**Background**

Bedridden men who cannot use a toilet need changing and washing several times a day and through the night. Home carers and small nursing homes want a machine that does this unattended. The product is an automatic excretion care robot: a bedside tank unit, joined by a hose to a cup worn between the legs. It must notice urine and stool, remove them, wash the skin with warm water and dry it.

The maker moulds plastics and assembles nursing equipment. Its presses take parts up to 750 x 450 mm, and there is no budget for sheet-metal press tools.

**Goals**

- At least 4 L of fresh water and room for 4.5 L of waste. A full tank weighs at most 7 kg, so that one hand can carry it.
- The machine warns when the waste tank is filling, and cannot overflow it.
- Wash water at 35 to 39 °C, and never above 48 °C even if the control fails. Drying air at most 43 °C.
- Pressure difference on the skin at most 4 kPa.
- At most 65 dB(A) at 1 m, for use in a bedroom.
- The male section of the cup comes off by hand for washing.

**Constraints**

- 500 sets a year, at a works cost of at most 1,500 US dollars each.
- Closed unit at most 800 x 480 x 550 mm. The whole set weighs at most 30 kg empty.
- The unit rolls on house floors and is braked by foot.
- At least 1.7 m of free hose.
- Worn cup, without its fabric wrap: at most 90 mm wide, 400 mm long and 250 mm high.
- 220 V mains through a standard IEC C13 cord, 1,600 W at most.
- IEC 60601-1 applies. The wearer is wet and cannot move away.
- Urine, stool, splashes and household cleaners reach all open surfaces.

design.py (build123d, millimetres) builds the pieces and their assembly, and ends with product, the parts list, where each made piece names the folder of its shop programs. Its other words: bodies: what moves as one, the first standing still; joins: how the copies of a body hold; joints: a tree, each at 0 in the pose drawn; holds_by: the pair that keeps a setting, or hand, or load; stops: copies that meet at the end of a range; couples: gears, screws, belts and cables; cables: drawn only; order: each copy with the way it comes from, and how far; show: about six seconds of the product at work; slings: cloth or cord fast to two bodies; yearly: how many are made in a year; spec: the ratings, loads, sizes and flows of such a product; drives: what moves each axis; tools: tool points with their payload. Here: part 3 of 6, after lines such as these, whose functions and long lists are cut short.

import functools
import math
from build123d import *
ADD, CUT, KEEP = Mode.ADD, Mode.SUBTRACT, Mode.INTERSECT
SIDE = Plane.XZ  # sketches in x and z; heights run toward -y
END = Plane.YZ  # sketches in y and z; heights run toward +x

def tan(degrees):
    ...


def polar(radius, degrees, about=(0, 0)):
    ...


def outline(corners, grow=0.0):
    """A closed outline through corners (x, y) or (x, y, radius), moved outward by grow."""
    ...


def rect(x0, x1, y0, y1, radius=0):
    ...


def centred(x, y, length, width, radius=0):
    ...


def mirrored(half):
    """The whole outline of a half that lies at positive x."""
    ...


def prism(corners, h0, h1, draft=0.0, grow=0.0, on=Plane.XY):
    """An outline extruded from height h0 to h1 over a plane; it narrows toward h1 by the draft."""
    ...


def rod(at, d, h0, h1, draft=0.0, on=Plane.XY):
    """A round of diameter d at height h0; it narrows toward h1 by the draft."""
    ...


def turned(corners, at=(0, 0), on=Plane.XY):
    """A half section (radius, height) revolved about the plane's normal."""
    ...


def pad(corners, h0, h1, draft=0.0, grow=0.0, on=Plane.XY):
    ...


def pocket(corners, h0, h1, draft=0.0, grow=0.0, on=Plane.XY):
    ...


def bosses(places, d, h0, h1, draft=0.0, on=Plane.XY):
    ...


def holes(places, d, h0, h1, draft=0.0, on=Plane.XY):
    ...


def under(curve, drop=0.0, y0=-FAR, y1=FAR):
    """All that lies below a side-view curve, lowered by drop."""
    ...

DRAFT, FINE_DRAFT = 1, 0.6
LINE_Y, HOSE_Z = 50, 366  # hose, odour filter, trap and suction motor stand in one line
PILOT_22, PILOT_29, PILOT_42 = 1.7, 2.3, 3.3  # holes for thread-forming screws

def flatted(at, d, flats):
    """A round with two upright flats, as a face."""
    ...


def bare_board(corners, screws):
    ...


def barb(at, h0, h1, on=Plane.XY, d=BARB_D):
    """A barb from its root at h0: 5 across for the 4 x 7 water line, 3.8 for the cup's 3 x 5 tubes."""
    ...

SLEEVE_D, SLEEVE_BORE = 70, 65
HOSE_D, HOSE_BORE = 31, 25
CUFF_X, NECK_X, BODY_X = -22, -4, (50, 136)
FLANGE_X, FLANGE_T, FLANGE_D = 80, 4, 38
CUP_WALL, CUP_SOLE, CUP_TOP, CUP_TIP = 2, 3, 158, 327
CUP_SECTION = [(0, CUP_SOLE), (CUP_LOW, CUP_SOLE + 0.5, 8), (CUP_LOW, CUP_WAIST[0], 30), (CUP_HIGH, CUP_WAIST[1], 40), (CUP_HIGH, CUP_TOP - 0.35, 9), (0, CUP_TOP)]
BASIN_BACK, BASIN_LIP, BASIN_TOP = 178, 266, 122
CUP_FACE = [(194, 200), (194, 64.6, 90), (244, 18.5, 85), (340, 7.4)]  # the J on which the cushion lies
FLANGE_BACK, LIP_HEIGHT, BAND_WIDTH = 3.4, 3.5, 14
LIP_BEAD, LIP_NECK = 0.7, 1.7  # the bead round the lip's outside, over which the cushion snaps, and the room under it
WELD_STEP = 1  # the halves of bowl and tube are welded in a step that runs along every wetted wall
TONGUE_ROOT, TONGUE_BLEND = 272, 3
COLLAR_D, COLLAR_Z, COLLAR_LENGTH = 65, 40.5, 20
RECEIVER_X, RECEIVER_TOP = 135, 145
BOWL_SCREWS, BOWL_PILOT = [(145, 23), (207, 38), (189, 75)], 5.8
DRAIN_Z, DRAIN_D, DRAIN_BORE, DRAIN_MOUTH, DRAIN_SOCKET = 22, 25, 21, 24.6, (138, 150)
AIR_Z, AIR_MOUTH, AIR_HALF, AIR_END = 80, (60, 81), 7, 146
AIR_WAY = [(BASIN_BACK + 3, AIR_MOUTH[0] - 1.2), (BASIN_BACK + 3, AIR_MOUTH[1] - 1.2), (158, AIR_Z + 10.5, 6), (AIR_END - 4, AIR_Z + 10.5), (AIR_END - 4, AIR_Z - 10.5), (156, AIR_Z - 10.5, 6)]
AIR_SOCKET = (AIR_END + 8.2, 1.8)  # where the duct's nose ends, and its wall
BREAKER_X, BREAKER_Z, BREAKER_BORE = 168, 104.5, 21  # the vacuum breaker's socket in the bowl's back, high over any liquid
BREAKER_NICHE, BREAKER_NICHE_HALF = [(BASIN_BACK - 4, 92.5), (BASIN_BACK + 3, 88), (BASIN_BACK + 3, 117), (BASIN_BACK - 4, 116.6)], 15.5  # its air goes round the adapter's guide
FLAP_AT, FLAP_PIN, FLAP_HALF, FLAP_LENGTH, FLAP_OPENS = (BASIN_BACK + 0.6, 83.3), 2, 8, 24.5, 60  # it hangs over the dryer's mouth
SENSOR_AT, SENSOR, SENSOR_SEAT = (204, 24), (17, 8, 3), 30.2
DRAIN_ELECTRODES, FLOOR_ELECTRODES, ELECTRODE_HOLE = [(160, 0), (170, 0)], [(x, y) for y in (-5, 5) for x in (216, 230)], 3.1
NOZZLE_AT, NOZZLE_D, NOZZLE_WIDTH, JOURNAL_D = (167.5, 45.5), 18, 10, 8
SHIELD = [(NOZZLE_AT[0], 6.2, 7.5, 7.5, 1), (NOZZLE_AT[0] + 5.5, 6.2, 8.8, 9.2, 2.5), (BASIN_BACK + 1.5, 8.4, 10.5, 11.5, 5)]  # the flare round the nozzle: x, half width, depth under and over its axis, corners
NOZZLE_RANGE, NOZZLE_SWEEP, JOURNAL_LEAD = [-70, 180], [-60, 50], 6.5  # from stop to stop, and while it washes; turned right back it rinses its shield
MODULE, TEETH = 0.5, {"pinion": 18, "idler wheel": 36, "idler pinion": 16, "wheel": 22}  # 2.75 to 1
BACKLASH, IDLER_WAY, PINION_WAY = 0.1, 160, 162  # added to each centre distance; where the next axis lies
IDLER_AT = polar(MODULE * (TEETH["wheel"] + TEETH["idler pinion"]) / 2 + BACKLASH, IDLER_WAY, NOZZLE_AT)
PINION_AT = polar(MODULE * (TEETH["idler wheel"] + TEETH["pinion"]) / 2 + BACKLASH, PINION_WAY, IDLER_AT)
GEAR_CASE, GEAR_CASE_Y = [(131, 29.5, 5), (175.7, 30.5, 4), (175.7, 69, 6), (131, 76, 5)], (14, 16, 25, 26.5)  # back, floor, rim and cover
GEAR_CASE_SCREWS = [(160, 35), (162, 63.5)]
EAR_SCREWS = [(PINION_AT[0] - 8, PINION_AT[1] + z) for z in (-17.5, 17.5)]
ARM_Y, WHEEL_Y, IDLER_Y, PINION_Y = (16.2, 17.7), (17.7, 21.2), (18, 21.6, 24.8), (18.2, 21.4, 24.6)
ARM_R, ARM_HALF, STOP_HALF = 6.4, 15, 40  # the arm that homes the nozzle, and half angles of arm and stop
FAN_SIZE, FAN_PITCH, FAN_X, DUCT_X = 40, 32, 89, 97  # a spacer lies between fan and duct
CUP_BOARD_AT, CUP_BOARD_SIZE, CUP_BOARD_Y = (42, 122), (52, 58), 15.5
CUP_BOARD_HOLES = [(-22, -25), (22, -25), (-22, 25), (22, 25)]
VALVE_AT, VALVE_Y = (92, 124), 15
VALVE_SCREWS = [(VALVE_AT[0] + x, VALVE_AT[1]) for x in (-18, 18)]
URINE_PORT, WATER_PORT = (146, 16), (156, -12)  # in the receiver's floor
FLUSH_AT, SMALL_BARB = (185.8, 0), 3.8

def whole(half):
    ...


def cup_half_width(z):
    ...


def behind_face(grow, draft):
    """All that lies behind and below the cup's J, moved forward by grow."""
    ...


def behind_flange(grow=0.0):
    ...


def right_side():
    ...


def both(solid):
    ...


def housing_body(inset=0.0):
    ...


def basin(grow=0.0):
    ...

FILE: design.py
def bowl_ways(grow=0.0):
    """Discharge channel, air way, the nozzle's shield and the vacuum breaker's way, as the rooms inside them."""
    z = NOZZLE_AT[1]
    r, socket = DRAIN_BORE / 2 + grow, DRAIN_D / 2 + 0.1 + grow
    drain = turned([(0, DRAIN_SOCKET[0] - 3), (socket, DRAIN_SOCKET[0] - 3), (socket, DRAIN_SOCKET[1] + grow), (r, DRAIN_SOCKET[1] + 0.2 + grow), (r, BASIN_BACK + 1.5), (0, BASIN_BACK + 1.5)], (0, DRAIN_Z), END)
    flare = Solid.make_loft([END.offset(at_x) * outline(whole([(0, z - down), (half, z - down + 0.15, corner), (half, z + up - 0.15, corner), (0, z + up)]), grow)
                             for at_x, half, down, up, corner in SHIELD], ruled=True)
    mouth = rod((0, DRAIN_Z), DRAIN_MOUTH + 2 * grow, BASIN_BACK + 1, BASIN_BACK - 2, 35, END) & prism(rect(-20, 20, DRAIN_Z - 8 - grow, 50), 170, 190, on=END)
    end, wall = AIR_SOCKET
    nose = prism(rect(AIR_END - 4, end, AIR_WAY[4][1] - wall, AIR_WAY[3][1] + wall), -1, AIR_HALF + wall + grow, DRAFT, grow, SIDE)
    return [drain, mouth, nose, prism(AIR_WAY, -1, AIR_HALF + grow, DRAFT, grow, SIDE), rod(NOZZLE_AT, NOZZLE_D + 1.2 + 2 * grow, -1, NOZZLE_WIDTH / 2 + 0.2 + grow, DRAFT, SIDE),
            flare, prism(BREAKER_NICHE, -1, BREAKER_NICHE_HALF + grow, DRAFT, grow, SIDE),
            rod((0, BREAKER_Z), BREAKER_BORE + 2 * grow, BREAKER_X, BASIN_BACK - 3, on=END)]


def parting_faces(solid):
    return (solid & right_side()).faces().filter_by(SIDE).group_by(Axis.Y)[-1]


def weld_rebate(rooms):
    """The wetted rooms, which are given wider by the step, as deep as the step."""
    return [Solid.extrude(face, (0, -WELD_STEP, 0)) for face in parting_faces(rooms)]


def weld_tongue(half, rebate):
    """What the right half adds to fill the left one's rebate."""
    return [tongue for face in parting_faces(half) for room in rebate for tongue in Solid.extrude(face, (0, WELD_STEP, 0)).intersect(Pos(0, WELD_STEP) * room) or []]


def bowl_rebate():
    return weld_rebate(basin(WELD_STEP) + bowl_ways(WELD_STEP))


def tongue_hollow(grow=0.0):
    return prism([(TONGUE_ROOT + 2.6, 5.4), (306, 5.4), (306, 8.6), (TONGUE_ROOT + 2.6, 10.2)], -1, 34 + grow, FINE_DRAFT, grow, SIDE)


def tailbone_hollow():
    return turned([(0, -4), (45, 0), (45, 60), (0, 60)], on=Plane((TONGUE_ROOT + 3, 0, 57.3), x_dir=(0, 1, 0), z_dir=(1, 0, -tan(3.6))))


def bowl_half(geared, drilled):
    """geared: the half that carries the gear case; the other takes the nozzle's water."""
    tongue_plan = [(150, -43), (CUP_TIP - 6, -43, 26), (CUP_TIP + 1, 0, 110), (CUP_TIP - 6, 43, 26), (150, 43)]
    journal = GEAR_CASE_Y[0] if geared else 20
    with BuildPart() as half:
        pad(whole(CUP_SECTION), 170, CUP_TIP + 5, on=END)  # flange and tongue
        add(behind_face(0, DRAFT) & prism(tongue_plan, 0, BASIN_TOP - 0.01), mode=KEEP)
        tip = prism(tongue_plan, 0, 60) & under([(140, CUP_FACE[2][1] + 12.1), (340, CUP_FACE[3][1] + 0.1)])
        add(tip.fillet(TONGUE_BLEND, tip.faces().sort_by(Axis.Z)[-1].edges().filter_by(lambda edge: edge.center().X > 200)) + prism(rect(100, TONGUE_ROOT, -50, 50), 0, 200), mode=KEEP)
        add(behind_flange(), mode=CUT)
        add(basin(CUP_WALL) & behind_face(LIP_HEIGHT, DRAFT))  # its wall stands forward as the cushion's lip
        add((basin(CUP_WALL + LIP_BEAD) & behind_face(LIP_HEIGHT, DRAFT)) - behind_face(LIP_NECK, 0))
        add(bowl_ways(CUP_WALL))
        pad(centred(*SENSOR_AT, SENSOR[0] + 4, SENSOR[1] + 4, 4), SENSOR_SEAT - 7, SENSOR_SEAT, DRAFT, on=SIDE)
        bosses([NOZZLE_AT], 12, 0, journal, FINE_DRAFT, SIDE)
        for x, z in BOWL_SCREWS:
            bosses([(x, z)], 6 if z > 30 else 5.4, 0, cup_half_width(z) - 4, FINE_DRAFT, SIDE)
        if geared:
            bosses(GEAR_CASE_SCREWS, 5.8, 0, journal, FINE_DRAFT, SIDE)
        add([basin(), *bowl_ways(), tongue_hollow(), tailbone_hollow()], mode=CUT)
        add(prism([(DRAIN_SOCKET[0], -5), (350, -5), (350, BASIN_TOP), (AIR_END, BASIN_TOP), (AIR_END, 45), (DRAIN_SOCKET[0], 45)], 0, 45, FINE_DRAFT, on=SIDE), mode=KEEP)
        pocket(rect(160, 310, 0, CUP_SOLE + 0.1), 0, 45, -FINE_DRAFT, on=SIDE)  # glue gap over the sole plate
        pocket([(303.5, 0), (310.5, 6.2, 2), (330, 5), (330, 0)], -1, 45, -FINE_DRAFT, on=SIDE)  # the tip thins from below
        add(rod(BOWL_SCREWS[2], 14, 22, 17.8, 44, SIDE) & basin(CUP_WALL / 2))  # a low mound keeps a full wall under the upper screw
        for x, z in BOWL_SCREWS:
            holes([(x, z)], PILOT_22 + 0.05, cup_half_width(z) - 4, cup_half_width(z) - 4 - BOWL_PILOT, FINE_DRAFT, SIDE)
        if geared:
            holes([NOZZLE_AT], JOURNAL_D + 0.3, journal, 0, 0.55, SIDE)
            holes(GEAR_CASE_SCREWS, PILOT_29 + 0.1, journal, 6.8, FINE_DRAFT, SIDE)
        else:
            holes([NOZZLE_AT], JOURNAL_D + 0.4, 0, journal - 5, 0.55, SIDE)
            holes([NOZZLE_AT], 4.07, journal, journal - 5, 0.55, SIDE)
        holes([NOZZLE_AT], JOURNAL_D + 1.7, NOZZLE_WIDTH / 2, JOURNAL_LEAD, 30, SIDE)  # lead-in for the O-ring
        pocket(centred(*SENSOR_AT, *SENSOR), 20, 35, on=SIDE)
        holes(DRAIN_ELECTRODES + (FLOOR_ELECTRODES[:2] if drilled else []), ELECTRODE_HOLE, 5, 14)
        add(rod(FLAP_AT, 4.8, 22, FLAP_HALF + 0.3, FINE_DRAFT, SIDE) & basin(CUP_WALL / 2))  # the flap's bearing
        holes([FLAP_AT], FLAP_PIN + 0.55, 0, FLAP_HALF + 3.5, FINE_DRAFT, SIDE)
        if geared:
            add(weld_tongue(half.part, bowl_rebate()))
        else:
            add(bowl_rebate(), mode=CUT)
            mirror(about=Plane.XZ, mode=Mode.REPLACE)
    return half.part


def make_right_bowl(drilled=True):
    return bowl_half(True, drilled)


def make_left_bowl(drilled=True):
    return bowl_half(False, drilled)


def make_air_flap():
    """The dryer's air lifts it; its weight and any splash from the bowl shut it. Drawn about its pin."""
    with BuildPart() as flap:
        bosses([(0, 0)], FLAP_PIN, -FLAP_HALF - 3, FLAP_HALF + 3, on=SIDE)
        pad([(-FLAP_HALF, -FLAP_LENGTH, 2), (FLAP_HALF, -FLAP_LENGTH, 2), (FLAP_HALF, 0, 0.5), (-FLAP_HALF, 0, 0.5)], -0.33, 0.87, on=END)
    return flap.part


SOLE = rect(169, 285, -33.5, 33.5, 6)


def make_sole_plate():
    with BuildPart() as sole:
        pad(SOLE, 0, CUP_SOLE)
    return sole.part


CUSHION_SPAN, CUSHION_HOLLOW = (-3.7, 8.3), (3.4, 6.2)  # inward and outward from the lip
# the lip's line, and the cushion's height there: x, half width, z, height
CUSHION_ROWS = [*[(193.7, 19, z, 11.5) for z in (BASIN_TOP, 119, 114.5, 108.5)], (193.8, 19, 102, 11.5), (194.1, 19, 95, 11.5), (196.4, 19.6, 81.7, 11.5),
                (200.6, 22.5, 69.2, 11), (206.5, 25.2, 57.4, 11), (214.1, 27.7, 46.5, 10.5),
                (223.4, 29, 36.8, 10), (234, 29, 28.5, 9.5), (245.8, 28.6, 21.9, 8.5), (257.3, 24, 17.8, 7.5), (265, 13.2, 16.1, 7), (267.5, 0, 15.9, 7)]
CUSHION = Plane((215, 0, 45), x_dir=(1, 0, -1), z_dir=(1, 0, 1))  # the cushion is drawn in this plane, square to its mould


def along_lip(section):
    """A loft of section(x, height) round the bowl's lip."""
    rows = [(x, -y, z, h) for x, y, z, h in CUSHION_ROWS] + CUSHION_ROWS[-2::-1]
    points = [Vector(row[:3]) for row in rows]
    wires = []
    for k, (point, row) in enumerate(zip(points, rows)):
        ahead = (points[min(k + 1, len(rows) - 1)] - points[max(k - 1, 0)]).normalized()
        down = Vector(ahead.X, 0, ahead.Z) * (1 if row[1] < 0 else -1) if row[1] else Vector(1, 0, -tan(7))
        up = Vector(-down.Z, 0, down.X).normalized()
        wires.append(CUSHION.location.inverse() * (Plane(point, x_dir=ahead.cross(up), z_dir=-ahead) * outline(section(row[0], row[3]))))
    return Solid.make_loft(wires)


def make_cushion():
    inner, outer = CUSHION_SPAN

    def section(x, high):
        """Its groove snaps over the lip's bead, and a hollow behind that leg lets it give; at the front the inner leg fades out."""
        foot = min(max((x - 234) / 7, 0), LIP_HEIGHT - 0.2)
        groove = [(-0.9, foot), (-0.9, LIP_HEIGHT + 0.2), (1 + LIP_BEAD, LIP_HEIGHT + 0.2), (1 + LIP_BEAD, LIP_NECK + 0.3), (0.9, LIP_NECK + 0.1), (0.9, 0)]
        hollow = [(CUSHION_HOLLOW[0], 0), (CUSHION_HOLLOW[0], high - 3), (CUSHION_HOLLOW[1], high - 4), (CUSHION_HOLLOW[1], 0)]
        return [(inner, foot), *groove, *hollow, (outer, 0), (outer, high, 5.2), (inner + 1.9, high, min(4.4, high - foot - 0.4))]

    with BuildPart() as cushion:
        add(along_lip(section))
    return cushion.part


# ---------------------------------------------------------------- rotary nozzle and its gears, along z = -y
NOZZLE_ENDS, NOZZLE_NECK, NOZZLE_FLATS, NOZZLE_BORE = (-14, WHEEL_Y[1]), (ARM_Y[0], 5), 3, 3
NOZZLE_GROOVES, NOZZLE_GROOVE = (-10, 10), (5.7, 2)  # for 5.5 x 1.5 rings of soft silicone, greased
SPRAY_HOLES = [(-26, 0.9), (-13, -0.9), (0, 0.9), (13, -0.9), (26, 0.9)]  # degrees round the drum, and across it
SPRAY_D = 1


def nozzle_profile():
    """(radius, z) from the water end."""
    r, j, half, root = NOZZLE_D / 2, JOURNAL_D / 2, NOZZLE_WIDTH / 2, NOZZLE_GROOVE[0] / 2
    groove = [[(j, z - NOZZLE_GROOVE[1] / 2), (root, z - NOZZLE_GROOVE[1] / 2), (root, z + NOZZLE_GROOVE[1] / 2), (j, z + NOZZLE_GROOVE[1] / 2)] for z in NOZZLE_GROOVES]
    return [(j - 0.5, NOZZLE_ENDS[0]), (j, NOZZLE_ENDS[0] + 0.5), *groove[0], (j, -half), (r - 1, -half), (r, 1 - half), (r, half - 1), (r - 1, half), (j, half), *groove[1],
            (j, NOZZLE_NECK[0]), (NOZZLE_NECK[1] / 2, NOZZLE_NECK[0]), (NOZZLE_NECK[1] / 2, NOZZLE_ENDS[1] - 0.3), (NOZZLE_NECK[1] / 2 - 0.3, NOZZLE_ENDS[1])]


def make_nozzle():
    with BuildPart() as nozzle:
        add(turned([(0, 3), (NOZZLE_BORE / 2, 3), (NOZZLE_BORE / 2, NOZZLE_ENDS[0]), *nozzle_profile(), (0, NOZZLE_ENDS[1])]))
        for angle, z in SPRAY_HOLES:
            add(Rot(0, 0, angle) * rod((0, z), SPRAY_D, 0.6, NOZZLE_D, on=END), mode=CUT)
        for side in (-1, 1):
            pocket(centred(0, side * (NOZZLE_FLATS / 2 + 2), 8, 4), NOZZLE_NECK[0], NOZZLE_ENDS[1])
    return nozzle.part


def gear_outline(teeth):
    """Involute teeth, 20 degrees, with one tooth on +x."""
    pitch = MODULE * teeth / 2
    base, tip, root = pitch * math.cos(math.radians(20)), pitch + MODULE, pitch - 1.25 * MODULE

    def half_angle(r):
        roll = lambda radius: math.sqrt(max(radius**2 / base**2 - 1, 0)) - math.acos(min(base / radius, 1))
        return 88 / teeth + math.degrees(roll(pitch) - roll(r))

    edges = []
    for k in range(teeth):
        mid = 360 * k / teeth
        rise, fall = ([polar(r, mid + side * half_angle(r)) for r in (root, pitch, tip)] for side in (-1, 1))
        edges += [Edge.make_three_point_arc(*rise), Edge.make_line(rise[2], fall[2]), Edge.make_three_point_arc(*fall[::-1]), Edge.make_line(fall[0], polar(root, mid + 360 / teeth - half_angle(root)))]
    return Face(Wire(edges))


def flats_bore(h0, h1):
    """The flats carry the torque; the light press only takes up the play."""
    return Solid.extrude(Pos(0, 0, h0) * Rot(0, 0, 90) * flatted((0, 0), NOZZLE_NECK[1] - 0.04, NOZZLE_FLATS - 0.04), (0, 0, h1 - h0))


def toothed(name, phase, h0, h1):
    extrude(Pos(0, 0, h0) * Rot(0, 0, phase) * gear_outline(TEETH[name]), h1 - h0, dir=(0, 0, 1))


def meshing(phase, name, toward, other):
    """Where a tooth of the other gear stands, if that gear lies in the direction toward."""
    return toward + 180 + 180 / TEETH[other] + (toward - phase) * TEETH[name] / TEETH[other]


def sector(at, r0, r1, middle, half, h0, h1):
    return turned(rect(r0, r1, h0, h1), at) & prism([at, polar(4 * r1, middle - half, at), polar(4 * r1, middle + half, at)], h0, h1)


IDLER_PHASE = meshing(0, "wheel", IDLER_WAY, "idler pinion")


def make_nozzle_gear():
    with BuildPart() as gear:
        toothed("wheel", 0, *WHEEL_Y)
        bosses([(0, 0)], JOURNAL_D, *ARM_Y)
        add(sector((0, 0), 3, ARM_R, STOP_HALF + ARM_HALF - NOZZLE_RANGE[0], ARM_HALF, *ARM_Y))
        add(flats_bore(ARM_Y[0], WHEEL_Y[1]), mode=CUT)
    return gear.part


def make_motor_pinion():
    with BuildPart() as gear:
        toothed("pinion", meshing(IDLER_PHASE, "idler wheel", PINION_WAY, "pinion") - 90, *PINION_Y[1:])
        bosses([(0, 0)], 7.6, PINION_Y[1], PINION_Y[0], DRAFT)
        add(flats_bore(PINION_Y[0], PINION_Y[2]), mode=CUT)
    return gear.part


def make_idler():
    with BuildPart() as idler:
        toothed("idler pinion", IDLER_PHASE, *IDLER_Y[:2])
        toothed("idler wheel", IDLER_PHASE, *IDLER_Y[1:])
        holes([(0, 0)], 3.3, IDLER_Y[0], IDLER_Y[2])
    return idler.part


def make_gear_case():
    back, floor, rim, top = GEAR_CASE_Y
    with BuildPart() as case:
        pad(GEAR_CASE, rim, back, FINE_DRAFT)
        pocket(GEAR_CASE, rim, floor, FINE_DRAFT, -1.5)
        bosses(GEAR_CASE_SCREWS, 6.2, floor, rim, FINE_DRAFT)
        bosses(EAR_SCREWS, 5.6, floor, rim - 3, FINE_DRAFT)
        for (x, z), wall, high in ((GEAR_CASE_SCREWS[0], 31, rim), (EAR_SCREWS[0], 30.4, rim - 3), (EAR_SCREWS[1], 73.9, rim - 3)):  # ties to the wall
            pad(rect(x - 2.6, x + 2.6, *sorted((z, wall))), floor, high, FINE_DRAFT)
        bosses([IDLER_AT], 5.6, floor, IDLER_Y[0] - 0.2)
        bosses([IDLER_AT], 3.1, IDLER_Y[0] - 0.2, top, 0.55)  # the cover holds its tip
        add(sector(NOZZLE_AT, 4.6, 9, 0, STOP_HALF, floor, ARM_Y[1] - 0.2) & prism(GEAR_CASE, back, rim, grow=-1))  # the nozzle's stop
        holes(GEAR_CASE_SCREWS, 3.35, rim, back, FINE_DRAFT)
        holes(EAR_SCREWS, PILOT_29 + 0.1, rim - 3, back, FINE_DRAFT)
        holes([NOZZLE_AT], JOURNAL_D + 0.3, back, floor)
        holes([PINION_AT], 9.3, back, floor)
    return case.part


GEAR_COVER_HOLES = [(3.2, at) for at in GEAR_CASE_SCREWS] + [(3.1, IDLER_AT)]


def make_gear_cover():
    with BuildPart() as cover:
        pad(GEAR_CASE, *GEAR_CASE_Y[2:])
        for d, at in GEAR_COVER_HOLES:
            holes([at], d, *GEAR_CASE_Y[2:])
    return cover.part


def make_nozzle_elbow():
    with BuildPart() as elbow:
        bosses([(0, 0)], 3.9, -4.5, 0)
        bosses([(0, 0)], 7, 0, 7)
        barb((0, 3.5), -2, -13, END, SMALL_BARB)
        holes([(0, 0)], 2, -4.5, 4.5)
        holes([(0, 3.5)], 2, 0, -3, on=END)
    return elbow.part


# ---------------------------------------------------------------- discharge pipe, dryer, valves and sensors
PIPE_X, PIPE_BARB = (72, DRAIN_SOCKET[1]), 26
BRANCH_X, BRANCH_TILT, BRANCH_TIP = 128, 25, 25


def make_discharge_pipe():
    r, (x0, x1) = DRAIN_D / 2, PIPE_X
    with BuildPart() as pipe:
        add(turned([(0, x0), (r - 0.6, x0 + 0.2), (r + 0.9, x0 + 6), (r + 0.2, x0 + 6.5), (r + 0.2, x0 + PIPE_BARB),  # a barb ahead of the clamp
                    (r + 1.8, x0 + PIPE_BARB + 0.1), (r + 1.8, x0 + PIPE_BARB + 2), (r, x0 + PIPE_BARB + 2.1), (r, x1 - 0.2), (0, x1)], on=END))
        bosses([(BRANCH_X, 0)], 8, 0, BRANCH_TIP, DRAFT)  # takes the urine branch
        holes([(0, 0)], DRAIN_BORE + 0.5, x1 + 1, x0 - 1, 0.5, END)
        holes([(BRANCH_X, 0)], 4.8, BRANCH_TIP, 0, DRAFT)
    return pipe.part


def make_vacuum_breaker():
    """Its silicone umbrella lets air into the bowl from 0.5 kPa, and no liquid out. With the dryer's way beside it, the wearer bears under 3 kPa however well the cushion seals,
    while a stool that covers the drain has the whole vacuum behind it."""
    r = BREAKER_BORE / 2
    with BuildPart() as valve:
        add(turned([(r - 0.9, -4), (r - 0.1, -4), (r - 0.1, 0), (13, 0), (13, 6, 1), (0, 6), (0, 1), (r - 0.9, 1)]))
        holes([polar(8, 60 * k) for k in range(6)], 7.2, 6, 2)
    return valve.part


HEATER_D, HEATER_T, HEATER_LUG = 34, 12, 2
DUCT_NOSE = (2 * (AIR_HALF + AIR_SOCKET[1]) - 0.5, 24.2)
DUCT_CONE = (DUCT_X + HEATER_T + 2, 128)
AIR_PROBE_X, AIR_PROBE_D, AIR_PROBE_SEAT = 138, 3, DUCT_NOSE[1] / 2 + 0.22


def duct_body(inset=0.0):
    half = FAN_SIZE / 2 - 1
    chamber, nose = centred(0, 0, 2 * half, 2 * half, half - 0.5), centred(0, 0, DUCT_NOSE[0] + 0.6, DUCT_NOSE[1] + 0.6, 2.5)
    rows = [(DUCT_X - inset, chamber, 0.35), (DUCT_CONE[0], chamber, 0), (DUCT_CONE[1], nose, 0), (AIR_END + 8 + inset, nose, -0.35)]
    return Solid.make_loft([END.offset(x) * outline(corners, grow - inset) for x, corners, grow in rows], ruled=True)


FAN_SCREWS = [(FAN_PITCH / 2, -FAN_PITCH / 2), (-FAN_PITCH / 2, FAN_PITCH / 2)]

def make_air_duct(drilled=True):
    with BuildPart() as duct:
        add(duct_body())
        pad(centred(0, 0, FAN_SIZE, FAN_SIZE, 3), DUCT_X, DUCT_X + 2, DRAFT, on=END)
        bosses(FAN_SCREWS, 7.4, DUCT_X + 1, DUCT_X + 12.5, DRAFT, END)
        add(duct_body(AIR_SOCKET[1]), mode=CUT)
        holes(FAN_SCREWS, PILOT_29 + 0.15, DUCT_X, DUCT_X + 11, FINE_DRAFT, END)
        pocket(rect(-2, 2, 16, 22), DUCT_X - 1, DUCT_X + 4, DRAFT, on=END)  # the heater's lead
        if drilled:
            holes([(AIR_PROBE_X, 0)], AIR_PROBE_D, AIR_PROBE_SEAT + 1, 5)
    return duct.part


def make_heater_spacer():
    """A funnel that keeps the fan off the heater, lets its air close in behind the hub, and holds the heater in the duct."""
    long = DUCT_X - FAN_X
    with BuildPart() as spacer:
        bosses([(0, 0)], FAN_SIZE, 0, long, 5)
        bosses(FAN_SCREWS, 7.4, 0, long, DRAFT)
        add(turned([(0, 0), (FAN_SIZE / 2 - 1.6, 0), (HEATER_D / 2 - 1.2, long), (0, long)]), mode=CUT)
        holes(FAN_SCREWS, 3.35, 0, long, FINE_DRAFT)
    return spacer.part


def make_air_thermistor():
    """It reads the air as it leaves for the bowl."""
    with BuildPart() as probe:
        bosses([(0, 0)], AIR_PROBE_D - 0.1, 0, -11)
        bosses([(0, 0)], 5, 0, 3)
    return probe.part


def make_air_heater():
    with BuildPart() as heater:
        bosses([(0, 0)], HEATER_D, 0, HEATER_T + 1.8)
        pad(rect(-1.8, 1.8, HEATER_D / 2 - 1, HEATER_D / 2 + HEATER_LUG), 0, 3.8)  # its terminal lug keys it in the duct's notch
        for y in range(-12, 13, 4):
            pocket(centred(0, y, 2 * math.sqrt(15**2 - y**2) - 2, 2.6), 0, HEATER_T + 2)
    return heater.part


def make_valve_block():
    """Two valves on a manifold; z runs from its foot toward the cup's middle."""
    with BuildPart() as block:
        pad(centred(0, 0, 44, 14, 3), 0, 2)
        pad(centred(0, 0, 28, 22, 2), 2, 14)
        bosses([(-7, 0), (7, 0)], 13, 14, 34)
        holes([(x - VALVE_AT[0], 0) for x, _ in VALVE_SCREWS], 3.2, 0, 2)
        barb((-7, 8), -14, -22, END)
        for y in (-7, 7):
            barb((y, 8), 14, 22, END, SMALL_BARB)
    return block.part


def make_stool_sensor():
    with BuildPart() as sensor:
        pad(centred(0, 0, *SENSOR), -2, 0, grow=-0.05)
        pad(centred(0, 0, SENSOR[0] + 3, SENSOR[1] + 3, 3), 0, 4)
        holes([(-4, 0), (4, 0)], 4, -2, -1.6)  # emitter and receiver
    return sensor.part


ELECTRODE = [(1.5, 7.4), (1.5, 11.9), (2.5, 11.9), (2.5, 12.3), (2, 12.8)]  # (radius, z)


def make_electrode():
    with BuildPart() as electrode:
        add(turned([(0, ELECTRODE[0][1]), *ELECTRODE, (0, ELECTRODE[-1][1])]))
    return electrode.part


def port_socket(d, bore, depth):
    add(turned([(bore / 2, 0), (d / 2, 0), (d / 2, -CUP_WALL), (d / 2 + 1, -CUP_WALL), (d / 2 + 1, -depth), (1.2, -depth), (1.2, 2 - depth), (bore / 2, 2 - depth)]))


def make_urine_socket():
    with BuildPart() as socket:
        port_socket(12.9, 9, 12)
        bosses([(0, 0)], 7.4, -12, -20)
        holes([(0, 0)], 5, -9, -20)
    return socket.part


def make_module_socket():
    with BuildPart() as socket:
        port_socket(8.9, 5, 12)
        bosses([(0, 0)], 7, -12, -16)
        barb((0, -12.5), -2, -11, END, SMALL_BARB)
    return socket.part


def make_cup_board():
    return bare_board(centred(0, 0, *CUP_BOARD_SIZE, 2), CUP_BOARD_HOLES)


# ---------------------------------------------------------------- male module
ADAPTER = rect(RECEIVER_X + 0.6, 193, -24.6, 24.6, 2.4)
SEAL_Z, SEAL_HALF, SEAL_FRONT = (121.2, 136), 29.3, 208
SEAL_PEGS = [(y, 130) for y in (-12, 12)]
TUBE_Z, TUBE_R, TUBE_X = 183, 28.5, (212, 256, 276)  # root, end of the roof, mouth
TUBE_FALL = 1.6  # degrees by which its floor drains toward the box
BOX_X, BOX_HALF, BOX_TOP, SPINE_HALF, SPINE_TOP = (RECEIVER_X + 0.4, 197), 25.5, 207, 11, 214
HOOD_X, HOOD_TRAVEL, STRAP_X, STRAP_HALF, STRAP_TOP = (232, 276, 296), 18, 194, 14, 218.2
BUTTON_X, BUTTON_STEM, BUTTON_CROWN = 203, (12, 7), (3.6, 36)  # its head is arched: height and radius
JET_X, PAD_T, PAD_SQUEEZE = 226, 3, 1.1
STRAP_UNDER = SPINE_TOP + PAD_T - PAD_SQUEEZE
PATCH_X = 253


def make_adapter():
    floor = BASIN_TOP + CUP_WALL
    with BuildPart() as adapter:
        pad(ADAPTER, RECEIVER_TOP, BASIN_TOP, FINE_DRAFT)
        pocket(ADAPTER, RECEIVER_TOP, floor, FINE_DRAFT, -CUP_WALL)
        for guide in (rect(179.4, 181.6, -11, 11), rect(185, 192.5, -17, -14.8), rect(185, 192.5, 14.8, 17)):  # they slide down inside the bowl; the first shields the vacuum breaker
            pad(guide, BASIN_TOP + 1, 86, 0.5)
        bosses([URINE_PORT], 9.1, BASIN_TOP, BASIN_TOP - 9, FINE_DRAFT)  # spigots, whose draft leads them into the sockets' O-rings
        holes([URINE_PORT], 6, floor, BASIN_TOP - 9, FINE_DRAFT)
        bosses([WATER_PORT], 5.1, BASIN_TOP, BASIN_TOP - 9, FINE_DRAFT)
        bosses([WATER_PORT], 4, floor, floor + 7, FINE_DRAFT)
        holes([WATER_PORT], 2, BASIN_TOP - 9, floor + 7)
        pocket(centred(*FLUSH_AT, 6, 14, 2.9), BASIN_TOP, floor)
        holes(SEAL_PEGS, 5, 189, 195, on=END)
    return adapter.part


def make_flush_nozzle():
    with BuildPart() as nozzle:
        pad(centred(0, 0, 5.9, 13.9, 2.9), 0, CUP_WALL + 1)
        add(prism(mirrored([(10.5, 0), (10.5, -2, 1), (7, -7, 1)]), -4, 4, on=END))
        for y in (-3.6, 3.6):
            barb((0, y), 0, CUP_WALL + 7, d=SMALL_BARB)
        holes([(0, 1.2)], 2.2, -3.6, 3.6, on=SIDE)  # from barb to barb, and on to the upper jet
        holes([(0, 0)], 1.5, 1.2, -2)  # this orifice leaves two fifths of the water to the jet
        pocket(centred(0, 0, 1.2, 10), -7, -2)
    return nozzle.part


def make_module_seal():
    """A soft bar across the adapter's front, which closes the cushion's ring."""
    x = ADAPTER[1][0] - (RECEIVER_TOP - 130) * tan(FINE_DRAFT)
    with BuildPart() as seal:
        pad([(x, -SEAL_HALF, 1), (SEAL_FRONT - 4, -SEAL_HALF, 7), (SEAL_FRONT, -13, 20), (SEAL_FRONT, 13, 20), (SEAL_FRONT - 4, SEAL_HALF, 7), (x, SEAL_HALF, 1)], *SEAL_Z)
        add(prism(centred(0, sum(SEAL_Z) / 2, 70, SEAL_Z[1] - SEAL_Z[0] - 0.02), x - 1, SEAL_FRONT + 1, 2, on=END), mode=KEEP)
        fillet([edge for face in seal.faces().sort_by(Axis.Z)[::len(seal.faces()) - 1] for edge in face.edges() if edge.center().X > x + 0.1], 0.8)
        bosses(SEAL_PEGS, 5.6, x + 1, x - CUP_WALL, on=END)  # buttoned through the adapter's wall
        bosses(SEAL_PEGS, 6.6, x - CUP_WALL, x - CUP_WALL - 3, 20, END)
    return seal.part


TUBE_SEAM = CUP_FACE[0][0] - BAND_WIDTH  # a groove carries the edge of the housing's band on up the module


def tube_section(x, narrower, inset):
    r = TUBE_R - narrower
    floor = TUBE_Z - TUBE_R - (TUBE_X[2] + 6 - x) * tan(TUBE_FALL)
    return END.offset(x) * outline(rect(-r, r, floor, TUBE_Z + r, r - 0.2), -inset)


@functools.cache
def tube_body(inset=0.0, bulge=False):
    box = whole([(0, RECEIVER_TOP - 20), (BOX_HALF, RECEIVER_TOP - 20), (BOX_HALF, BOX_TOP - 0.4, 12), (0, BOX_TOP)])
    rows = [(180, 6), (186, 6), (TUBE_X[0] - 8, 1.1), (TUBE_X[0], 0), (TUBE_X[2] + 5, 0)]
    with BuildPart() as body:
        pad(box, 100, 220, 0, -inset, END)
        add(prism([(BOX_X[0], 0), (BOX_X[0] + 0.5, -BOX_HALF - 0.3, 4), (BOX_X[1] - 0.5, -BOX_HALF - 0.3, 9), (BOX_X[1], 0), (BOX_X[1] - 0.5, BOX_HALF + 0.3, 9), (BOX_X[0] + 0.5, BOX_HALF + 0.3, 4)], 100, 230, 0, -inset), mode=KEEP)
        add(Solid.make_loft([tube_section(*row, inset) for row in rows], ruled=True))
        spine = [(BOX_X[0] + 2, BOX_TOP - 10), (BOX_X[0] + 2, SPINE_TOP, 7), (TUBE_X[1] - 2, SPINE_TOP, 3), (TUBE_X[1] - 2, BOX_TOP - 10)]
        add(both(prism(spine, 0, SPINE_HALF - inset, DRAFT, -inset, SIDE)))
        if bulge:  # over the water line, on the right side only
            pad([(BOX_X[0] + 3, 200), (BOX_X[0] + 3, SPINE_TOP - 2, 6), (166, SPINE_TOP - 2, 5), (162, 200)], 0, 19 - inset, 3, -inset, SIDE)
    return body.part


def tube_mouth():
    """The side view that the tube is trimmed to: an open foot, and a scoop that runs on past the roof."""
    return [(125, RECEIVER_TOP), (TUBE_X[2], RECEIVER_TOP, 22), (TUBE_X[2], TUBE_Z - 1, 4), (TUBE_X[1], TUBE_Z - 1, 2), (TUBE_X[1], 230), (125, 230)]


def tube_rebate():
    return weld_rebate(tube_body(CUP_WALL - WELD_STEP) & prism(rect(100, 300, RECEIVER_TOP + 1, 240), -40, 40, on=SIDE))


def tube_half(right):
    rail = [(BOX_X[0] - 1.6, 0), (BOX_X[0] - 1.2, -BOX_HALF - 2, 4), (200, -BOX_HALF - 2, 20), (212, -TUBE_R - 2.2, 20), (HOOD_X[0], -TUBE_R - 2.2), (HOOD_X[0] + 0.5, 0)]
    neck = rect(RECEIVER_X + 3, 190.5, -22.3, 22.3, 2)
    with BuildPart() as half:
        add(tube_body(0, right))
        add((tube_body() - tube_body(0.4)) & prism(centred(TUBE_SEAM, 180, 1, 80), SPINE_HALF + 1, 35, -DRAFT, on=SIDE), mode=CUT)
        add(prism(rail, TUBE_Z - 5, TUBE_Z) & prism(rect(125, 240, TUBE_Z - 4.6, TUBE_Z - 0.3), 0, 32, FINE_DRAFT, on=SIDE))
        add(prism(tube_mouth(), 0, 35, FINE_DRAFT, on=SIDE), mode=KEEP)
        add(tube_body(CUP_WALL, right) & prism(rect(100, 300, RECEIVER_TOP + 2, 240), -1, 35, 0.5, on=SIDE), mode=CUT)
        pad(rect(neck[0][0], neck[1][0], RECEIVER_TOP - 8, RECEIVER_TOP + 1, 0.5), 0, 22.45, FINE_DRAFT, on=SIDE)  # plugs into the adapter
        pocket(rect(neck[0][0] + 2, neck[1][0] - 2, RECEIVER_TOP - 10, RECEIVER_TOP + 4), -1, 20.4, FINE_DRAFT, on=SIDE)
        pocket(centred(BUTTON_X, 0, *BUTTON_STEM, 1), SPINE_TOP - 3, SPINE_TOP + 1, grow=0.05)
        if right:
            add(weld_tongue(half.part, tube_rebate()))
        else:
            add(tube_rebate(), mode=CUT)
            mirror(about=Plane.XZ, mode=Mode.REPLACE)
    return half.part


def make_right_tube():
    return tube_half(True)


def make_left_tube():
    return tube_half(False)


def hood_body(inset=0.0):
    r, (x0, x1, x2) = TUBE_R + 0.4 + CUP_WALL, HOOD_X
    start, end = (STRAP_X - 10, x2 + 10) if inset else (x0, x2)
    nose = r - (end - x1 - 2) * 0.44
    shell = turned([(0, start), (r - inset, start + 0.4), (r - inset, x1 + 2 - inset / 5, 14), (nose - inset * 1.1, end - 0.3), (0, end)], (0, TUBE_Z), END)
    strap = prism(rect(STRAP_X - 3 * inset, x1 - inset, inset * 1.2 - STRAP_HALF, STRAP_HALF - inset * 1.2, 3 - inset), SPINE_TOP - 9, STRAP_TOP - inset / CUP_WALL * (STRAP_TOP - STRAP_UNDER), DRAFT)
    return shell + strap.fillet(2.4 - inset, strap.edges().group_by(Axis.Z)[-1])


def make_hood():
    with BuildPart() as hood:
        add(hood_body())
        add(hood_body(CUP_WALL), mode=CUT)
        add(prism([(150, 150), (150, SPINE_TOP - 3.4), (HOOD_X[0] - 0.1, SPINE_TOP - 3.4), (HOOD_X[0] - 0.1, TUBE_Z), (HOOD_X[1] + 4, TUBE_Z, 10), (HOOD_X[2] + 2, TUBE_Z + 6), (HOOD_X[2] + 2, 150)], -40, 40, on=SIDE), mode=CUT)
        pocket(centred(BUTTON_X + HOOD_TRAVEL / 2, 0, BUTTON_STEM[0] + HOOD_TRAVEL, BUTTON_STEM[1] + 0.5, 1), STRAP_UNDER - 1, STRAP_TOP + 1)  # its ends are the stops
    return hood.part


def make_hood_button():
    top = STRAP_TOP
    with BuildPart() as button:
        pad(centred(0, 0, 17, 22, 2), top, top + 5, 3)
        add(rod((0, top + BUTTON_CROWN[0] - BUTTON_CROWN[1]), 2 * BUTTON_CROWN[1], -10, 10, on=END), mode=KEEP)
        fillet(button.faces().sort_by(Axis.Z)[-1].edges(), 1)
        pad(centred(0, 0, *BUTTON_STEM, 1), top, SPINE_TOP - 2.5, FINE_DRAFT, 0.02)
        pocket(centred(0, 0, BUTTON_STEM[0] - 3.4, BUTTON_STEM[1] - 3.4, 0.6), SPINE_TOP - 2.5, top + 1.2, DRAFT)
    return button.part


FRICTION_PAD, FRICTION_HOLE = centred(0, 0, 18, 20, 2), centred(0, 0, BUTTON_STEM[0] + 0.4, BUTTON_STEM[1] + 0.4, 1)


def make_friction_pad():
    """A sponge ring round the button's stem presses the hood's strap up against the button's head."""
    with BuildPart() as friction:
        pad(FRICTION_PAD, 0, PAD_T)
        pocket(FRICTION_HOLE, 0, PAD_T)
    return friction.part


def make_upper_jet():
    with BuildPart() as jet:
        pad(centred(0, 0, 12, 9, 1), 0, -7)
        barb((0, -3.5), -5, -15, END, SMALL_BARB)
        holes([(2, 0)], 1.2, -3, -7)
    return jet.part


# ---------------------------------------------------------------- the wrap lies open under the cup
WRAP_T, TAPE_T = 2, 1.2
WRAP_HALF = [(165, -55, 10), (232, -75, 60), (205, -330, 14), (290, -338, 14), (312, -150, 45), (400, -185, 60), (560, -165, 70)]
WRAP = [*WRAP_HALF, (580, 0, 300), *[(x, -y, r) for x, y, r in reversed(WRAP_HALF)]]
TABS = [(252, -305), (252, 305)]
WING_STRIP, WING_LEAN = (225, 215), 6  # loop tape along each wing's edge


def make_wrap():
    with BuildPart() as wrap:
        pad(WRAP, 0, WRAP_T)
    return wrap.part


@functools.cache
def tape(length, width):
    with BuildPart() as piece:
        pad(centred(0, 0, length, width, 2), 0, TAPE_T)
    return piece.part


def hook_strip(right):
    """Lies in the housing's band, and leaves the bowl's screws free."""
    with BuildPart() as strip:
        add(housing_body(0.4 - TAPE_T) - housing_body(0.4))
        add(right_side() & behind_face(-FLANGE_BACK - 0.6, 0) & prism(rect(0, 400, -100, 100), 14, BASIN_TOP), mode=KEEP)
        add(behind_face(0.6 - BAND_WIDTH, 0), mode=CUT)
        holes(BOWL_SCREWS, 5.4, 20, 45, on=SIDE)
        if not right:
            mirror(about=Plane.XZ, mode=Mode.REPLACE)
    return strip.part


def make_right_hook_strip():
    return hook_strip(True)


def make_left_hook_strip():
    return hook_strip(False)


# ================================================================ the hose, from the cup's pipe to the connector's spigot
CUP = Location((-428, -42, WRAP_T), (0, 0, 90))
CONNECTOR = Location((0, LINE_Y, HOSE_Z))
HOSE_LOOP = [(-428, -92, WRAP_T + COLLAR_Z, 100), (-529, -290, 36, 65), (-420, -360, 36, 230), (-210, -372, 36, 150), (-114, -150, 39, 500), (-138, 446, 40, 60), (-96, 446, 145, 80),
             (-66, 215, 258, 500), (-84, LINE_Y, HOSE_Z, 54)]  # corners and their radii


def at(place, *point):
    return (place * Pos(*point)).position


def way(place, *direction):
    return at(place, *direction) - place.position


def hose_path(start, end):
    """Lines and arcs from the corners start, round the loop, to the point end."""
    corners = [*start, *HOSE_LOOP, end]
    points = [Vector(corner[:3]) for corner in corners]
    edges, here = [], points[0]
    for previous, point, following, corner in zip(points, points[1:], points[2:], corners[1:]):
        before, after = (point - previous).normalized(), (following - point).normalized()
        leg = corner[3] * tan(before.get_angle(after) / 2)
        edges += [Edge.make_line(here, point - before * leg), Edge.make_tangent_arc(point - before * leg, before, point + after * leg)]
        here = point + after * leg
    return Wire([*edges, Edge.make_line(here, points[-1])])


def sleeve_path(cup_x, connector_x):
    return hose_path([tuple(at(CUP, cup_x, 0, COLLAR_Z))], tuple(at(CONNECTOR, connector_x, 0, 0)))


def swept(path, d, bore):
    start = Plane(path @ 0, z_dir=path % 0)
    add(Solid.sweep(Face(Wire.make_circle(d / 2, start), [Wire.make_circle(bore / 2, start)]), path))


def make_waste_hose():
    in_cup = [(*at(CUP, x, 0, z), 90) for x, z in ((PIPE_X[0] + PIPE_BARB, DRAIN_Z), (52, DRAIN_Z), (-2, COLLAR_Z))]
    with BuildPart() as hose:
        swept(hose_path(in_cup, tuple(at(CONNECTOR, FLANGE_X - 6, 0, 0))), HOSE_D, HOSE_BORE)
    return hose.part


def make_sleeve():
    with BuildPart() as sleeve:
        swept(sleeve_path(-1, NECK_X - 1), SLEEVE_D, SLEEVE_BORE - 0.2)
    return sleeve.part


STRAP_WIDTH = 10


def make_sleeve_strap():
    with BuildPart() as strap:
        bosses([(0, 0)], SLEEVE_D + 2, -STRAP_WIDTH / 2, STRAP_WIDTH / 2)
        holes([(0, 0)], SLEEVE_D - 0.4, -STRAP_WIDTH / 2, STRAP_WIDTH / 2)
    return strap.part

# ================================================================ catalogue units
CASTOR_D = 50  # wheel diameter
CASTOR_W = 48  # width over both wheels
CASTOR_WW = 16.5  # width of one wheel
CASTOR_H = 61  # height from the floor to the face that seats on the product
CASTOR_OFF = 19  # axle's distance from the swivel axis
CASTOR_SEAT = 3  # thickness of the plate or collar
CASTOR_RACE = 0  # height of the ball race under the plate, 0 for a stem
CASTOR_STEM = 10  # stem diameter, 0 for a plate
CASTOR_STEML = 15  # stem length above the collar, 0 for a plate
CASTOR_PITCH = 1.5  # thread pitch, 0 for a plain stem or a plate
CASTOR_PLATE = 0  # side of the square plate, 0 for a stem
CASTOR_HX = 0  # spacing of the plate's holes, both ways
CASTOR_HOLE = 0  # screw holes in the plate
CASTOR_PIN = 8  # diameter of the swivel pin
CASTOR_KEY = 5  # hexagon socket in the end of the stem, by which it is drawn tight from above


def make_castor_mount():
    down = (Align.CENTER, Align.CENTER, Align.MAX)
    with BuildPart() as mount:
        if CASTOR_PLATE:
            Box(CASTOR_PLATE, CASTOR_PLATE, CASTOR_SEAT, align=down)
            fillet(mount.edges().filter_by(Axis.Z), 4)
            with GridLocations(CASTOR_HX, CASTOR_HX, 2, 2):
                Cylinder(CASTOR_HOLE / 2, 3 * CASTOR_SEAT, mode=Mode.SUBTRACT)
            Cylinder(CASTOR_PLATE * 0.36, CASTOR_SEAT + CASTOR_RACE, align=down)  # ball race
        else:
            Cylinder(CASTOR_STEM / 2, CASTOR_STEML, align=(Align.CENTER, Align.CENTER, Align.MIN))
            chamfer(mount.edges().sort_by(Axis.Z)[-1], 1)
            if CASTOR_PITCH:  # hexagon for the spanner
                with BuildSketch():
                    RegularPolygon(CASTOR_STEM * 0.8, 6, major_radius=False)
                extrude(amount=-CASTOR_SEAT)
                with BuildSketch(Plane.XY.offset(CASTOR_STEML)):
                    RegularPolygon(CASTOR_KEY / 2, 6, major_radius=False)
                extrude(amount=-CASTOR_KEY, mode=Mode.SUBTRACT)
            else:
                Cylinder(CASTOR_STEM * 0.75, CASTOR_SEAT, align=down)
                with Locations((0, 0, CASTOR_STEML * 0.7)):  # groove of the spring ring
                    Torus(CASTOR_STEM / 2 + 0.4, 1, mode=Mode.SUBTRACT)
        Cylinder(CASTOR_PIN / 2, CASTOR_SEAT + CASTOR_RACE + CASTOR_D * 0.45, align=down)
    return mount.part


def make_castor_hood(brake):
    axle = CASTOR_D / 2 - CASTOR_H
    gap = CASTOR_W - 2 * CASTOR_WW
    with BuildPart() as hood:
        with BuildSketch(Plane.XZ):
            with Locations((CASTOR_OFF, axle)):
                Circle(CASTOR_D / 2 + 3)
                Rectangle(3 * CASTOR_D, 3 * CASTOR_D, rotation=35, align=(Align.CENTER, Align.MAX), mode=Mode.SUBTRACT)
        extrude(amount=CASTOR_W / 2 - 0.5, both=True)
        fillet(hood.edges().filter_by(GeomType.CIRCLE), 1.5)
        with Locations((0, 0, -CASTOR_SEAT - CASTOR_RACE - 0.2)):  # the boss that turns on the pin
            Cylinder(gap / 2 + 1.5, CASTOR_D * 0.5, align=(Align.CENTER, Align.CENTER, Align.MAX))
        if brake:
            with Locations((CASTOR_OFF + CASTOR_D * 0.39, 0, axle + CASTOR_D * 0.42)):
                Box(CASTOR_D * 0.26, CASTOR_W * 0.5, 3.5)
        with Locations(Location((CASTOR_OFF, 0, axle), (90, 0, 0))):
            Cylinder(CASTOR_D * 0.3, gap)
        for s in (-1, 1):  # room for the wheels
            with Locations(Location((CASTOR_OFF, s * (CASTOR_W + gap) / 4, axle), (90, 0, 0))):
                Cylinder(CASTOR_D / 2 + 1, CASTOR_WW, mode=Mode.SUBTRACT)
        with Locations(Location((CASTOR_OFF, 0, axle), (90, 0, 0))):
            Cylinder(3, CASTOR_W - 8)  # steel axle
        Cylinder(CASTOR_PIN / 2 + 0.1, 2 * (CASTOR_SEAT + CASTOR_RACE + CASTOR_D * 0.45 + 0.2), mode=Mode.SUBTRACT)
    return hood.part


def castor_helper(side):
    with BuildPart() as wheel:
        with Locations(Location((CASTOR_OFF, side * (CASTOR_W - CASTOR_WW + 0.3) / 2, CASTOR_D / 2 - CASTOR_H), (90, 0, 0))):
            Cylinder(CASTOR_D / 2, CASTOR_WW - 0.3)
            fillet(wheel.edges().filter_by(GeomType.CIRCLE), 2.5)
        with Locations(Location((CASTOR_OFF, side * CASTOR_W / 2, CASTOR_D / 2 - CASTOR_H), (90, 0, 0))):
            Cylinder(CASTOR_D * 0.36, 3, mode=Mode.SUBTRACT)  # the disc lies in from the tread
        with Locations(Location((CASTOR_OFF, side * (CASTOR_W / 2 - 1.5), CASTOR_D / 2 - CASTOR_H), (90, 0, 0))):
            Cylinder(CASTOR_D * 0.12, 3)  # hub, level with the tread
        with Locations(Location((CASTOR_OFF, 0, CASTOR_D / 2 - CASTOR_H), (90, 0, 0))):
            Cylinder(3.1, CASTOR_W - 7.8, mode=Mode.SUBTRACT)
    return wheel.part


def make_castor_wheel():
    return castor_helper(1)


STEP_CAN = 28  # can diameter
STEP_CAN_H = 19  # can height behind the ears' face
STEP_OFFSET = 8  # shaft axis from the can's centre
STEP_EAR_PITCH = 35  # between the two screw holes
STEP_WIDTH = 42  # width over the ears
STEP_EAR_W = 7  # ear width
STEP_EAR_T = 0.8  # ear thickness
STEP_HOLE = 4.2  # screw hole
STEP_BOSS = 9  # diameter of the shaft's boss
STEP_BOSS_H = 1.5  # height of the boss
STEP_SHAFT = 5  # shaft diameter
STEP_SHAFT_L = 10  # shaft end from the ears' face
STEP_FLATS = 3  # across the shaft's two flats
STEP_FLATS_L = 6  # length of the flats
STEP_BOX_W = 14.6  # width of the wire cover
STEP_BOX_OUT = 17  # wire cover's outer face from the can's centre


def make_step_motor():
    with BuildPart() as motor:
        with Locations((0, -STEP_OFFSET, -STEP_CAN_H)):
            Cylinder(STEP_CAN / 2, STEP_CAN_H, align=(Align.CENTER, Align.CENTER, Align.MIN))
        fillet(motor.edges().group_by(Axis.Z)[0], 0.8)
        with BuildSketch(Plane.XY.offset(-STEP_EAR_T)):
            with Locations((0, -STEP_OFFSET)):
                SlotOverall(STEP_WIDTH, STEP_EAR_W)
        extrude(amount=STEP_EAR_T)
        Cylinder(STEP_BOSS / 2, STEP_BOSS_H, align=(Align.CENTER, Align.CENTER, Align.MIN))
        with Locations((-STEP_EAR_PITCH / 2, -STEP_OFFSET, 0), (STEP_EAR_PITCH / 2, -STEP_OFFSET, 0)):
            Cylinder(STEP_HOLE / 2, 4 * STEP_EAR_T, mode=Mode.SUBTRACT)
        Cylinder(STEP_SHAFT / 2 + 0.05, 12, mode=Mode.SUBTRACT)  # the shaft's bearing
    return motor.part


def make_step_cover():
    with BuildPart() as cover:
        with Locations((0, -STEP_OFFSET - STEP_BOX_OUT, -STEP_CAN_H + 1)):
            Box(STEP_BOX_W, STEP_BOX_OUT, STEP_CAN_H - 2.5, align=(Align.CENTER, Align.MIN, Align.MIN))
        fillet(cover.edges().filter_by(Axis.Z), 1)
        with Locations((0, -STEP_OFFSET, -STEP_CAN_H / 2)):
            Cylinder(STEP_CAN / 2, STEP_CAN_H, mode=Mode.SUBTRACT)  # hugs the can
    return cover.part


def make_step_shaft():
    with BuildPart() as shaft:
        with Locations((0, 0, -5.5)):
            Cylinder(STEP_SHAFT / 2, STEP_SHAFT_L + 5.5, align=(Align.CENTER, Align.CENTER, Align.MIN))
        with Locations((0, STEP_FLATS / 2, STEP_SHAFT_L - STEP_FLATS_L)):
            Box(STEP_SHAFT, STEP_SHAFT, STEP_FLATS_L, align=(Align.CENTER, Align.MIN, Align.MIN), mode=Mode.SUBTRACT)
        with Locations((0, -STEP_FLATS / 2, STEP_SHAFT_L - STEP_FLATS_L)):
            Box(STEP_SHAFT, STEP_SHAFT, STEP_FLATS_L, align=(Align.CENTER, Align.MAX, Align.MIN), mode=Mode.SUBTRACT)
    return shaft.part


FAN_S = 40  # side of the square frame
FAN_T = 20  # depth of the frame
FAN_P = 32  # pitch of the four screw holes
FAN_HOLE = 3.5  # screw hole
FAN_FL = 3.5  # thickness of each of the two flanges
FAN_BORE = 37.4  # air duct's inner diameter
FAN_HUB = 22  # rotor hub's diameter
FAN_BLADES = 7  # blades
FAN_ARMS = 3  # struts that hold the motor
FAN_ARM = 2.5  # depth of the struts
FAN_WIRE = 1.2  # lead's outer diameter


def make_fan_frame():
    with BuildPart() as frame:
        with BuildSketch(Plane.XY, Plane.XY.offset(FAN_T - FAN_FL)):
            RectangleRounded(FAN_S, FAN_S, (FAN_S - FAN_P) * 0.42)
        extrude(amount=FAN_FL)
        with Locations((0, 0, FAN_T / 2)):
            Cylinder(FAN_S / 2 - 0.2, FAN_T)
            Cylinder(FAN_BORE / 2, FAN_T, mode=Mode.SUBTRACT)
        with Locations((0, 0, FAN_ARM / 2)):
            Cylinder(FAN_HUB / 2, FAN_ARM)  # motor's base, with the circuit board inside
        reach = (FAN_BORE + 1 - FAN_HUB) / 2 + 1
        for k in range(FAN_ARMS):
            with Locations(Location((0, 0, 0), (0, 0, 360 / FAN_ARMS * k - 90)) * Location((FAN_HUB / 2 - 1 + reach / 2, 0, FAN_ARM / 2))):
                Box(reach, 2 * FAN_WIRE + 1.4, FAN_ARM)
        with Locations(*[(x, y, FAN_T / 2) for x in (-FAN_P / 2, FAN_P / 2) for y in (-FAN_P / 2, FAN_P / 2)]):
            Cylinder(FAN_HOLE / 2, FAN_T, mode=Mode.SUBTRACT)
        with Locations((0, -FAN_HUB / 2 + 1 - FAN_S / 2, FAN_WIRE / 2)):
            Box(2 * FAN_WIRE + 0.1, FAN_S, FAN_WIRE + 0.1, mode=Mode.SUBTRACT)  # the leads' channel, out through the flange
    return frame.part


def make_fan_rotor():
    low, high = FAN_ARM + 0.4, FAN_T - 0.5
    tall, tip = high - low - 0.8, FAN_BORE / 2 - 0.012 * FAN_S - 0.1
    with BuildPart() as blade:
        for r, lean in ((FAN_HUB / 2 - 0.6, 48), (tip + 2, 28)):
            c, s = math.cos(math.radians(lean)), math.sin(math.radians(lean))
            half = tall / s / 2 * 0.94
            with BuildSketch(Plane((r, 0, (low + high) / 2), (0, c, s), (1, 0, 0))):
                with BuildLine():
                    ThreePointArc((-half, 0), (0, half * 0.14 + 0.5 + FAN_S / 150), (half, 0))
                    ThreePointArc((half, 0), (0, half * 0.14), (-half, 0))
                make_face()
        loft()
        with Locations((0, 0, (low + high) / 2)):
            Cylinder(tip, high - low, mode=Mode.INTERSECT)
    with BuildPart() as rotor:
        with Locations((0, 0, (low + high) / 2)):
            Cylinder(FAN_HUB / 2, high - low)
        fillet(rotor.edges().group_by(Axis.Z)[-1], FAN_HUB * 0.04)
        for k in range(FAN_BLADES):
            add(blade.part.rotate(Axis.Z, 360 / FAN_BLADES * k))
    return rotor.part


PSU_L = 159  # length
PSU_W = 97  # width
PSU_H = 30  # height
PSU_HOLES = [[-58.5, -38.5], [-58.5, 38.5], [58.5, -38.5], [58.5, 38.5]]  # threaded holes in the base, x and y
PSU_THREAD = 3  # their thread
PSU_SCREW_IN = 2  # how deep a screw may enter the base
PSU_ENDS = 7  # screw terminals
PSU_PITCH = 9.5  # terminals, centre to centre
PSU_STEP = 17  # length of the terminals' end
PSU_VENTS = [16, 10]  # ventilation holes along and across
PSU_VENT_X = -8.5  # middle of the ventilation holes
PSU_FAN = []  # fan diameter; none if it cools by itself


def make_psu_supply():
    edge = PSU_L / 2 - PSU_STEP  # the cover ends here, the terminals begin
    side = -PSU_W / 2 + 3 + PSU_ENDS * PSU_PITCH / 2  # middle of the terminals
    low = Align.CENTER, Align.CENTER, Align.MIN
    with BuildPart() as supply:
        with Locations((-PSU_STEP / 2, 0, 0)):
            Box(PSU_L - PSU_STEP, PSU_W, PSU_H, align=low)
        Box(PSU_L, PSU_W, 1.5, align=low)
        with Locations((edge + PSU_STEP / 2 - 1, side, 0)):
            Box(PSU_STEP - 2, PSU_ENDS * PSU_PITCH + 1.5, PSU_H - 13, align=low)
        with Locations(*[(edge + PSU_STEP / 2 - 1, side + (k - PSU_ENDS / 2) * PSU_PITCH, 0) for k in range(PSU_ENDS + 1)]):
            Box(PSU_STEP - 2, 1.5, PSU_H - 5, align=low)
        with Locations(*[(edge + PSU_STEP / 2, side + (k + 0.5 - PSU_ENDS / 2) * PSU_PITCH, PSU_H - 13) for k in range(PSU_ENDS)]):
            Cylinder(PSU_PITCH * 0.35, 2.5, align=low)  # terminal screws
        with Locations(*[(edge + PSU_STEP / 2, side + (k + 0.5 - PSU_ENDS / 2) * PSU_PITCH, PSU_H - 10.5) for k in range(PSU_ENDS)]):
            Box(PSU_PITCH * 0.6, 1, 1.6, mode=Mode.SUBTRACT)
        with Locations(Location((edge, PSU_W / 2 - 5, PSU_H / 2), (0, 90, 0))):
            Cylinder(2.5, 4, align=low)  # trims the output voltage
        with Locations((PSU_VENT_X, 0, PSU_H)):
            with GridLocations(8, 8, *PSU_VENTS):
                Cylinder(2.5, 2, mode=Mode.SUBTRACT)
        for fan in PSU_FAN:
            with BuildSketch(Plane.XY.offset(PSU_H)):
                with Locations((-PSU_L / 2 + fan / 2 + 8, 0)):
                    for r in (1, 0.78, 0.56):
                        Circle(r * fan / 2)
                        Circle(r * fan / 2 - 4, mode=Mode.SUBTRACT)
                    Rectangle(fan, 3, mode=Mode.SUBTRACT)
                    Rectangle(3, fan, mode=Mode.SUBTRACT)
            extrude(amount=-1, mode=Mode.SUBTRACT)
        with Locations(*[(x, y, 0) for x, y in PSU_HOLES]):
            Cylinder(PSU_THREAD / 2, PSU_SCREW_IN, align=low, mode=Mode.SUBTRACT)
    return supply.part


def make_psu_terminal_cover():
    edge = PSU_L / 2 - PSU_STEP
    with BuildPart() as cover:
        with Locations((edge + 0.3, -PSU_W / 2 + 3 + PSU_ENDS * PSU_PITCH / 2, PSU_H - 0.5)):
            Box(PSU_STEP - 0.3, PSU_ENDS * PSU_PITCH + 1.5, 1.2, align=(Align.MIN, Align.CENTER, Align.MAX))
        with Locations((PSU_L / 2, -PSU_W / 2 + 3 + PSU_ENDS * PSU_PITCH / 2, PSU_H - 0.5)):
            Box(1.2, PSU_ENDS * PSU_PITCH + 1.5, 7, align=(Align.MAX, Align.CENTER, Align.MAX))
    return cover.part


SSR_L = 60  # length
SSR_W = 45  # width
SSR_H = 23  # height
SSR_BASE = 3  # metal base's thickness
SSR_PITCH = 47.6  # between the two mounting holes
SSR_HOLE = 4.5  # mounting hole, and slot at the other end
SSR_TY = 12.7  # terminals, from the middle line
SSR_M1 = 4  # mains terminal screws, M
SSR_M2 = 3  # control terminal screws, M


def make_ssr_base():
    with BuildPart() as base:
        with Locations((0, 0, SSR_BASE / 2)):
            Box(SSR_L, SSR_W, SSR_BASE)
        fillet(base.edges().filter_by(Axis.Z), 2)
        with Locations((-SSR_PITCH / 2, 0, SSR_BASE), (SSR_PITCH / 2, 0, SSR_BASE)):
            Hole(SSR_HOLE / 2)
        with Locations((SSR_PITCH / 2 + 10, 0, SSR_BASE / 2)):
            Box(20, SSR_HOLE, SSR_BASE, mode=Mode.SUBTRACT)
    return base.part


def make_ssr_body():
    tall = SSR_H - SSR_BASE
    seat = SSR_BASE + 0.55 * tall  # the terminals' level
    with BuildPart() as body:
        with Locations((0, 0, SSR_BASE + tall / 2)):
            Box(SSR_L - 1, SSR_W - 1, tall)
        fillet(body.edges().filter_by(Axis.Z), 2)
        fillet(body.faces().sort_by(Axis.Z)[-1].edges(), 0.8)
        for end in (-1, 1):
            with Locations((end * SSR_PITCH / 2, 0, SSR_BASE + tall / 2)):  # room for the mounting screw's head
                Cylinder(SSR_HOLE + 0.5, tall, mode=Mode.SUBTRACT)
            with Locations((end * (SSR_PITCH / 2 + 10), 0, SSR_BASE + tall / 2)):
                Box(20, 2 * SSR_HOLE + 1, tall, mode=Mode.SUBTRACT)
            with Locations(*[(end * (SSR_PITCH / 2 + 3), side * SSR_TY, seat + 10) for side in (-1, 1)]):
                Box(17, 11, 20, mode=Mode.SUBTRACT)
        with Locations((8, 0, SSR_H)):
            Cylinder(1.5, 2, mode=Mode.SUBTRACT)
    return body.part


def make_ssr_terminals():
    seat = SSR_BASE + 0.55 * (SSR_H - SSR_BASE)
    with BuildPart() as terminals:
        for end, size in ((-1, SSR_M1), (1, SSR_M2)):
            for side in (-1, 1):
                with Locations((end * (SSR_PITCH / 2 + 0.5), side * SSR_TY, seat + 0.5)):
                    Box(10, 9, 1)
                with Locations((end * (SSR_PITCH / 2 + 0.5), side * SSR_TY, seat + 1 + 0.35 * size)):
                    Cylinder(size, 0.7 * size)
                with Locations((end * (SSR_PITCH / 2 + 0.5), side * SSR_TY, seat + 1 + 0.7 * size)):
                    Box(0.3 * size, 1.3 * size, 0.6 * size, mode=Mode.SUBTRACT)
                    Box(1.3 * size, 0.3 * size, 0.6 * size, mode=Mode.SUBTRACT)
    return terminals.part
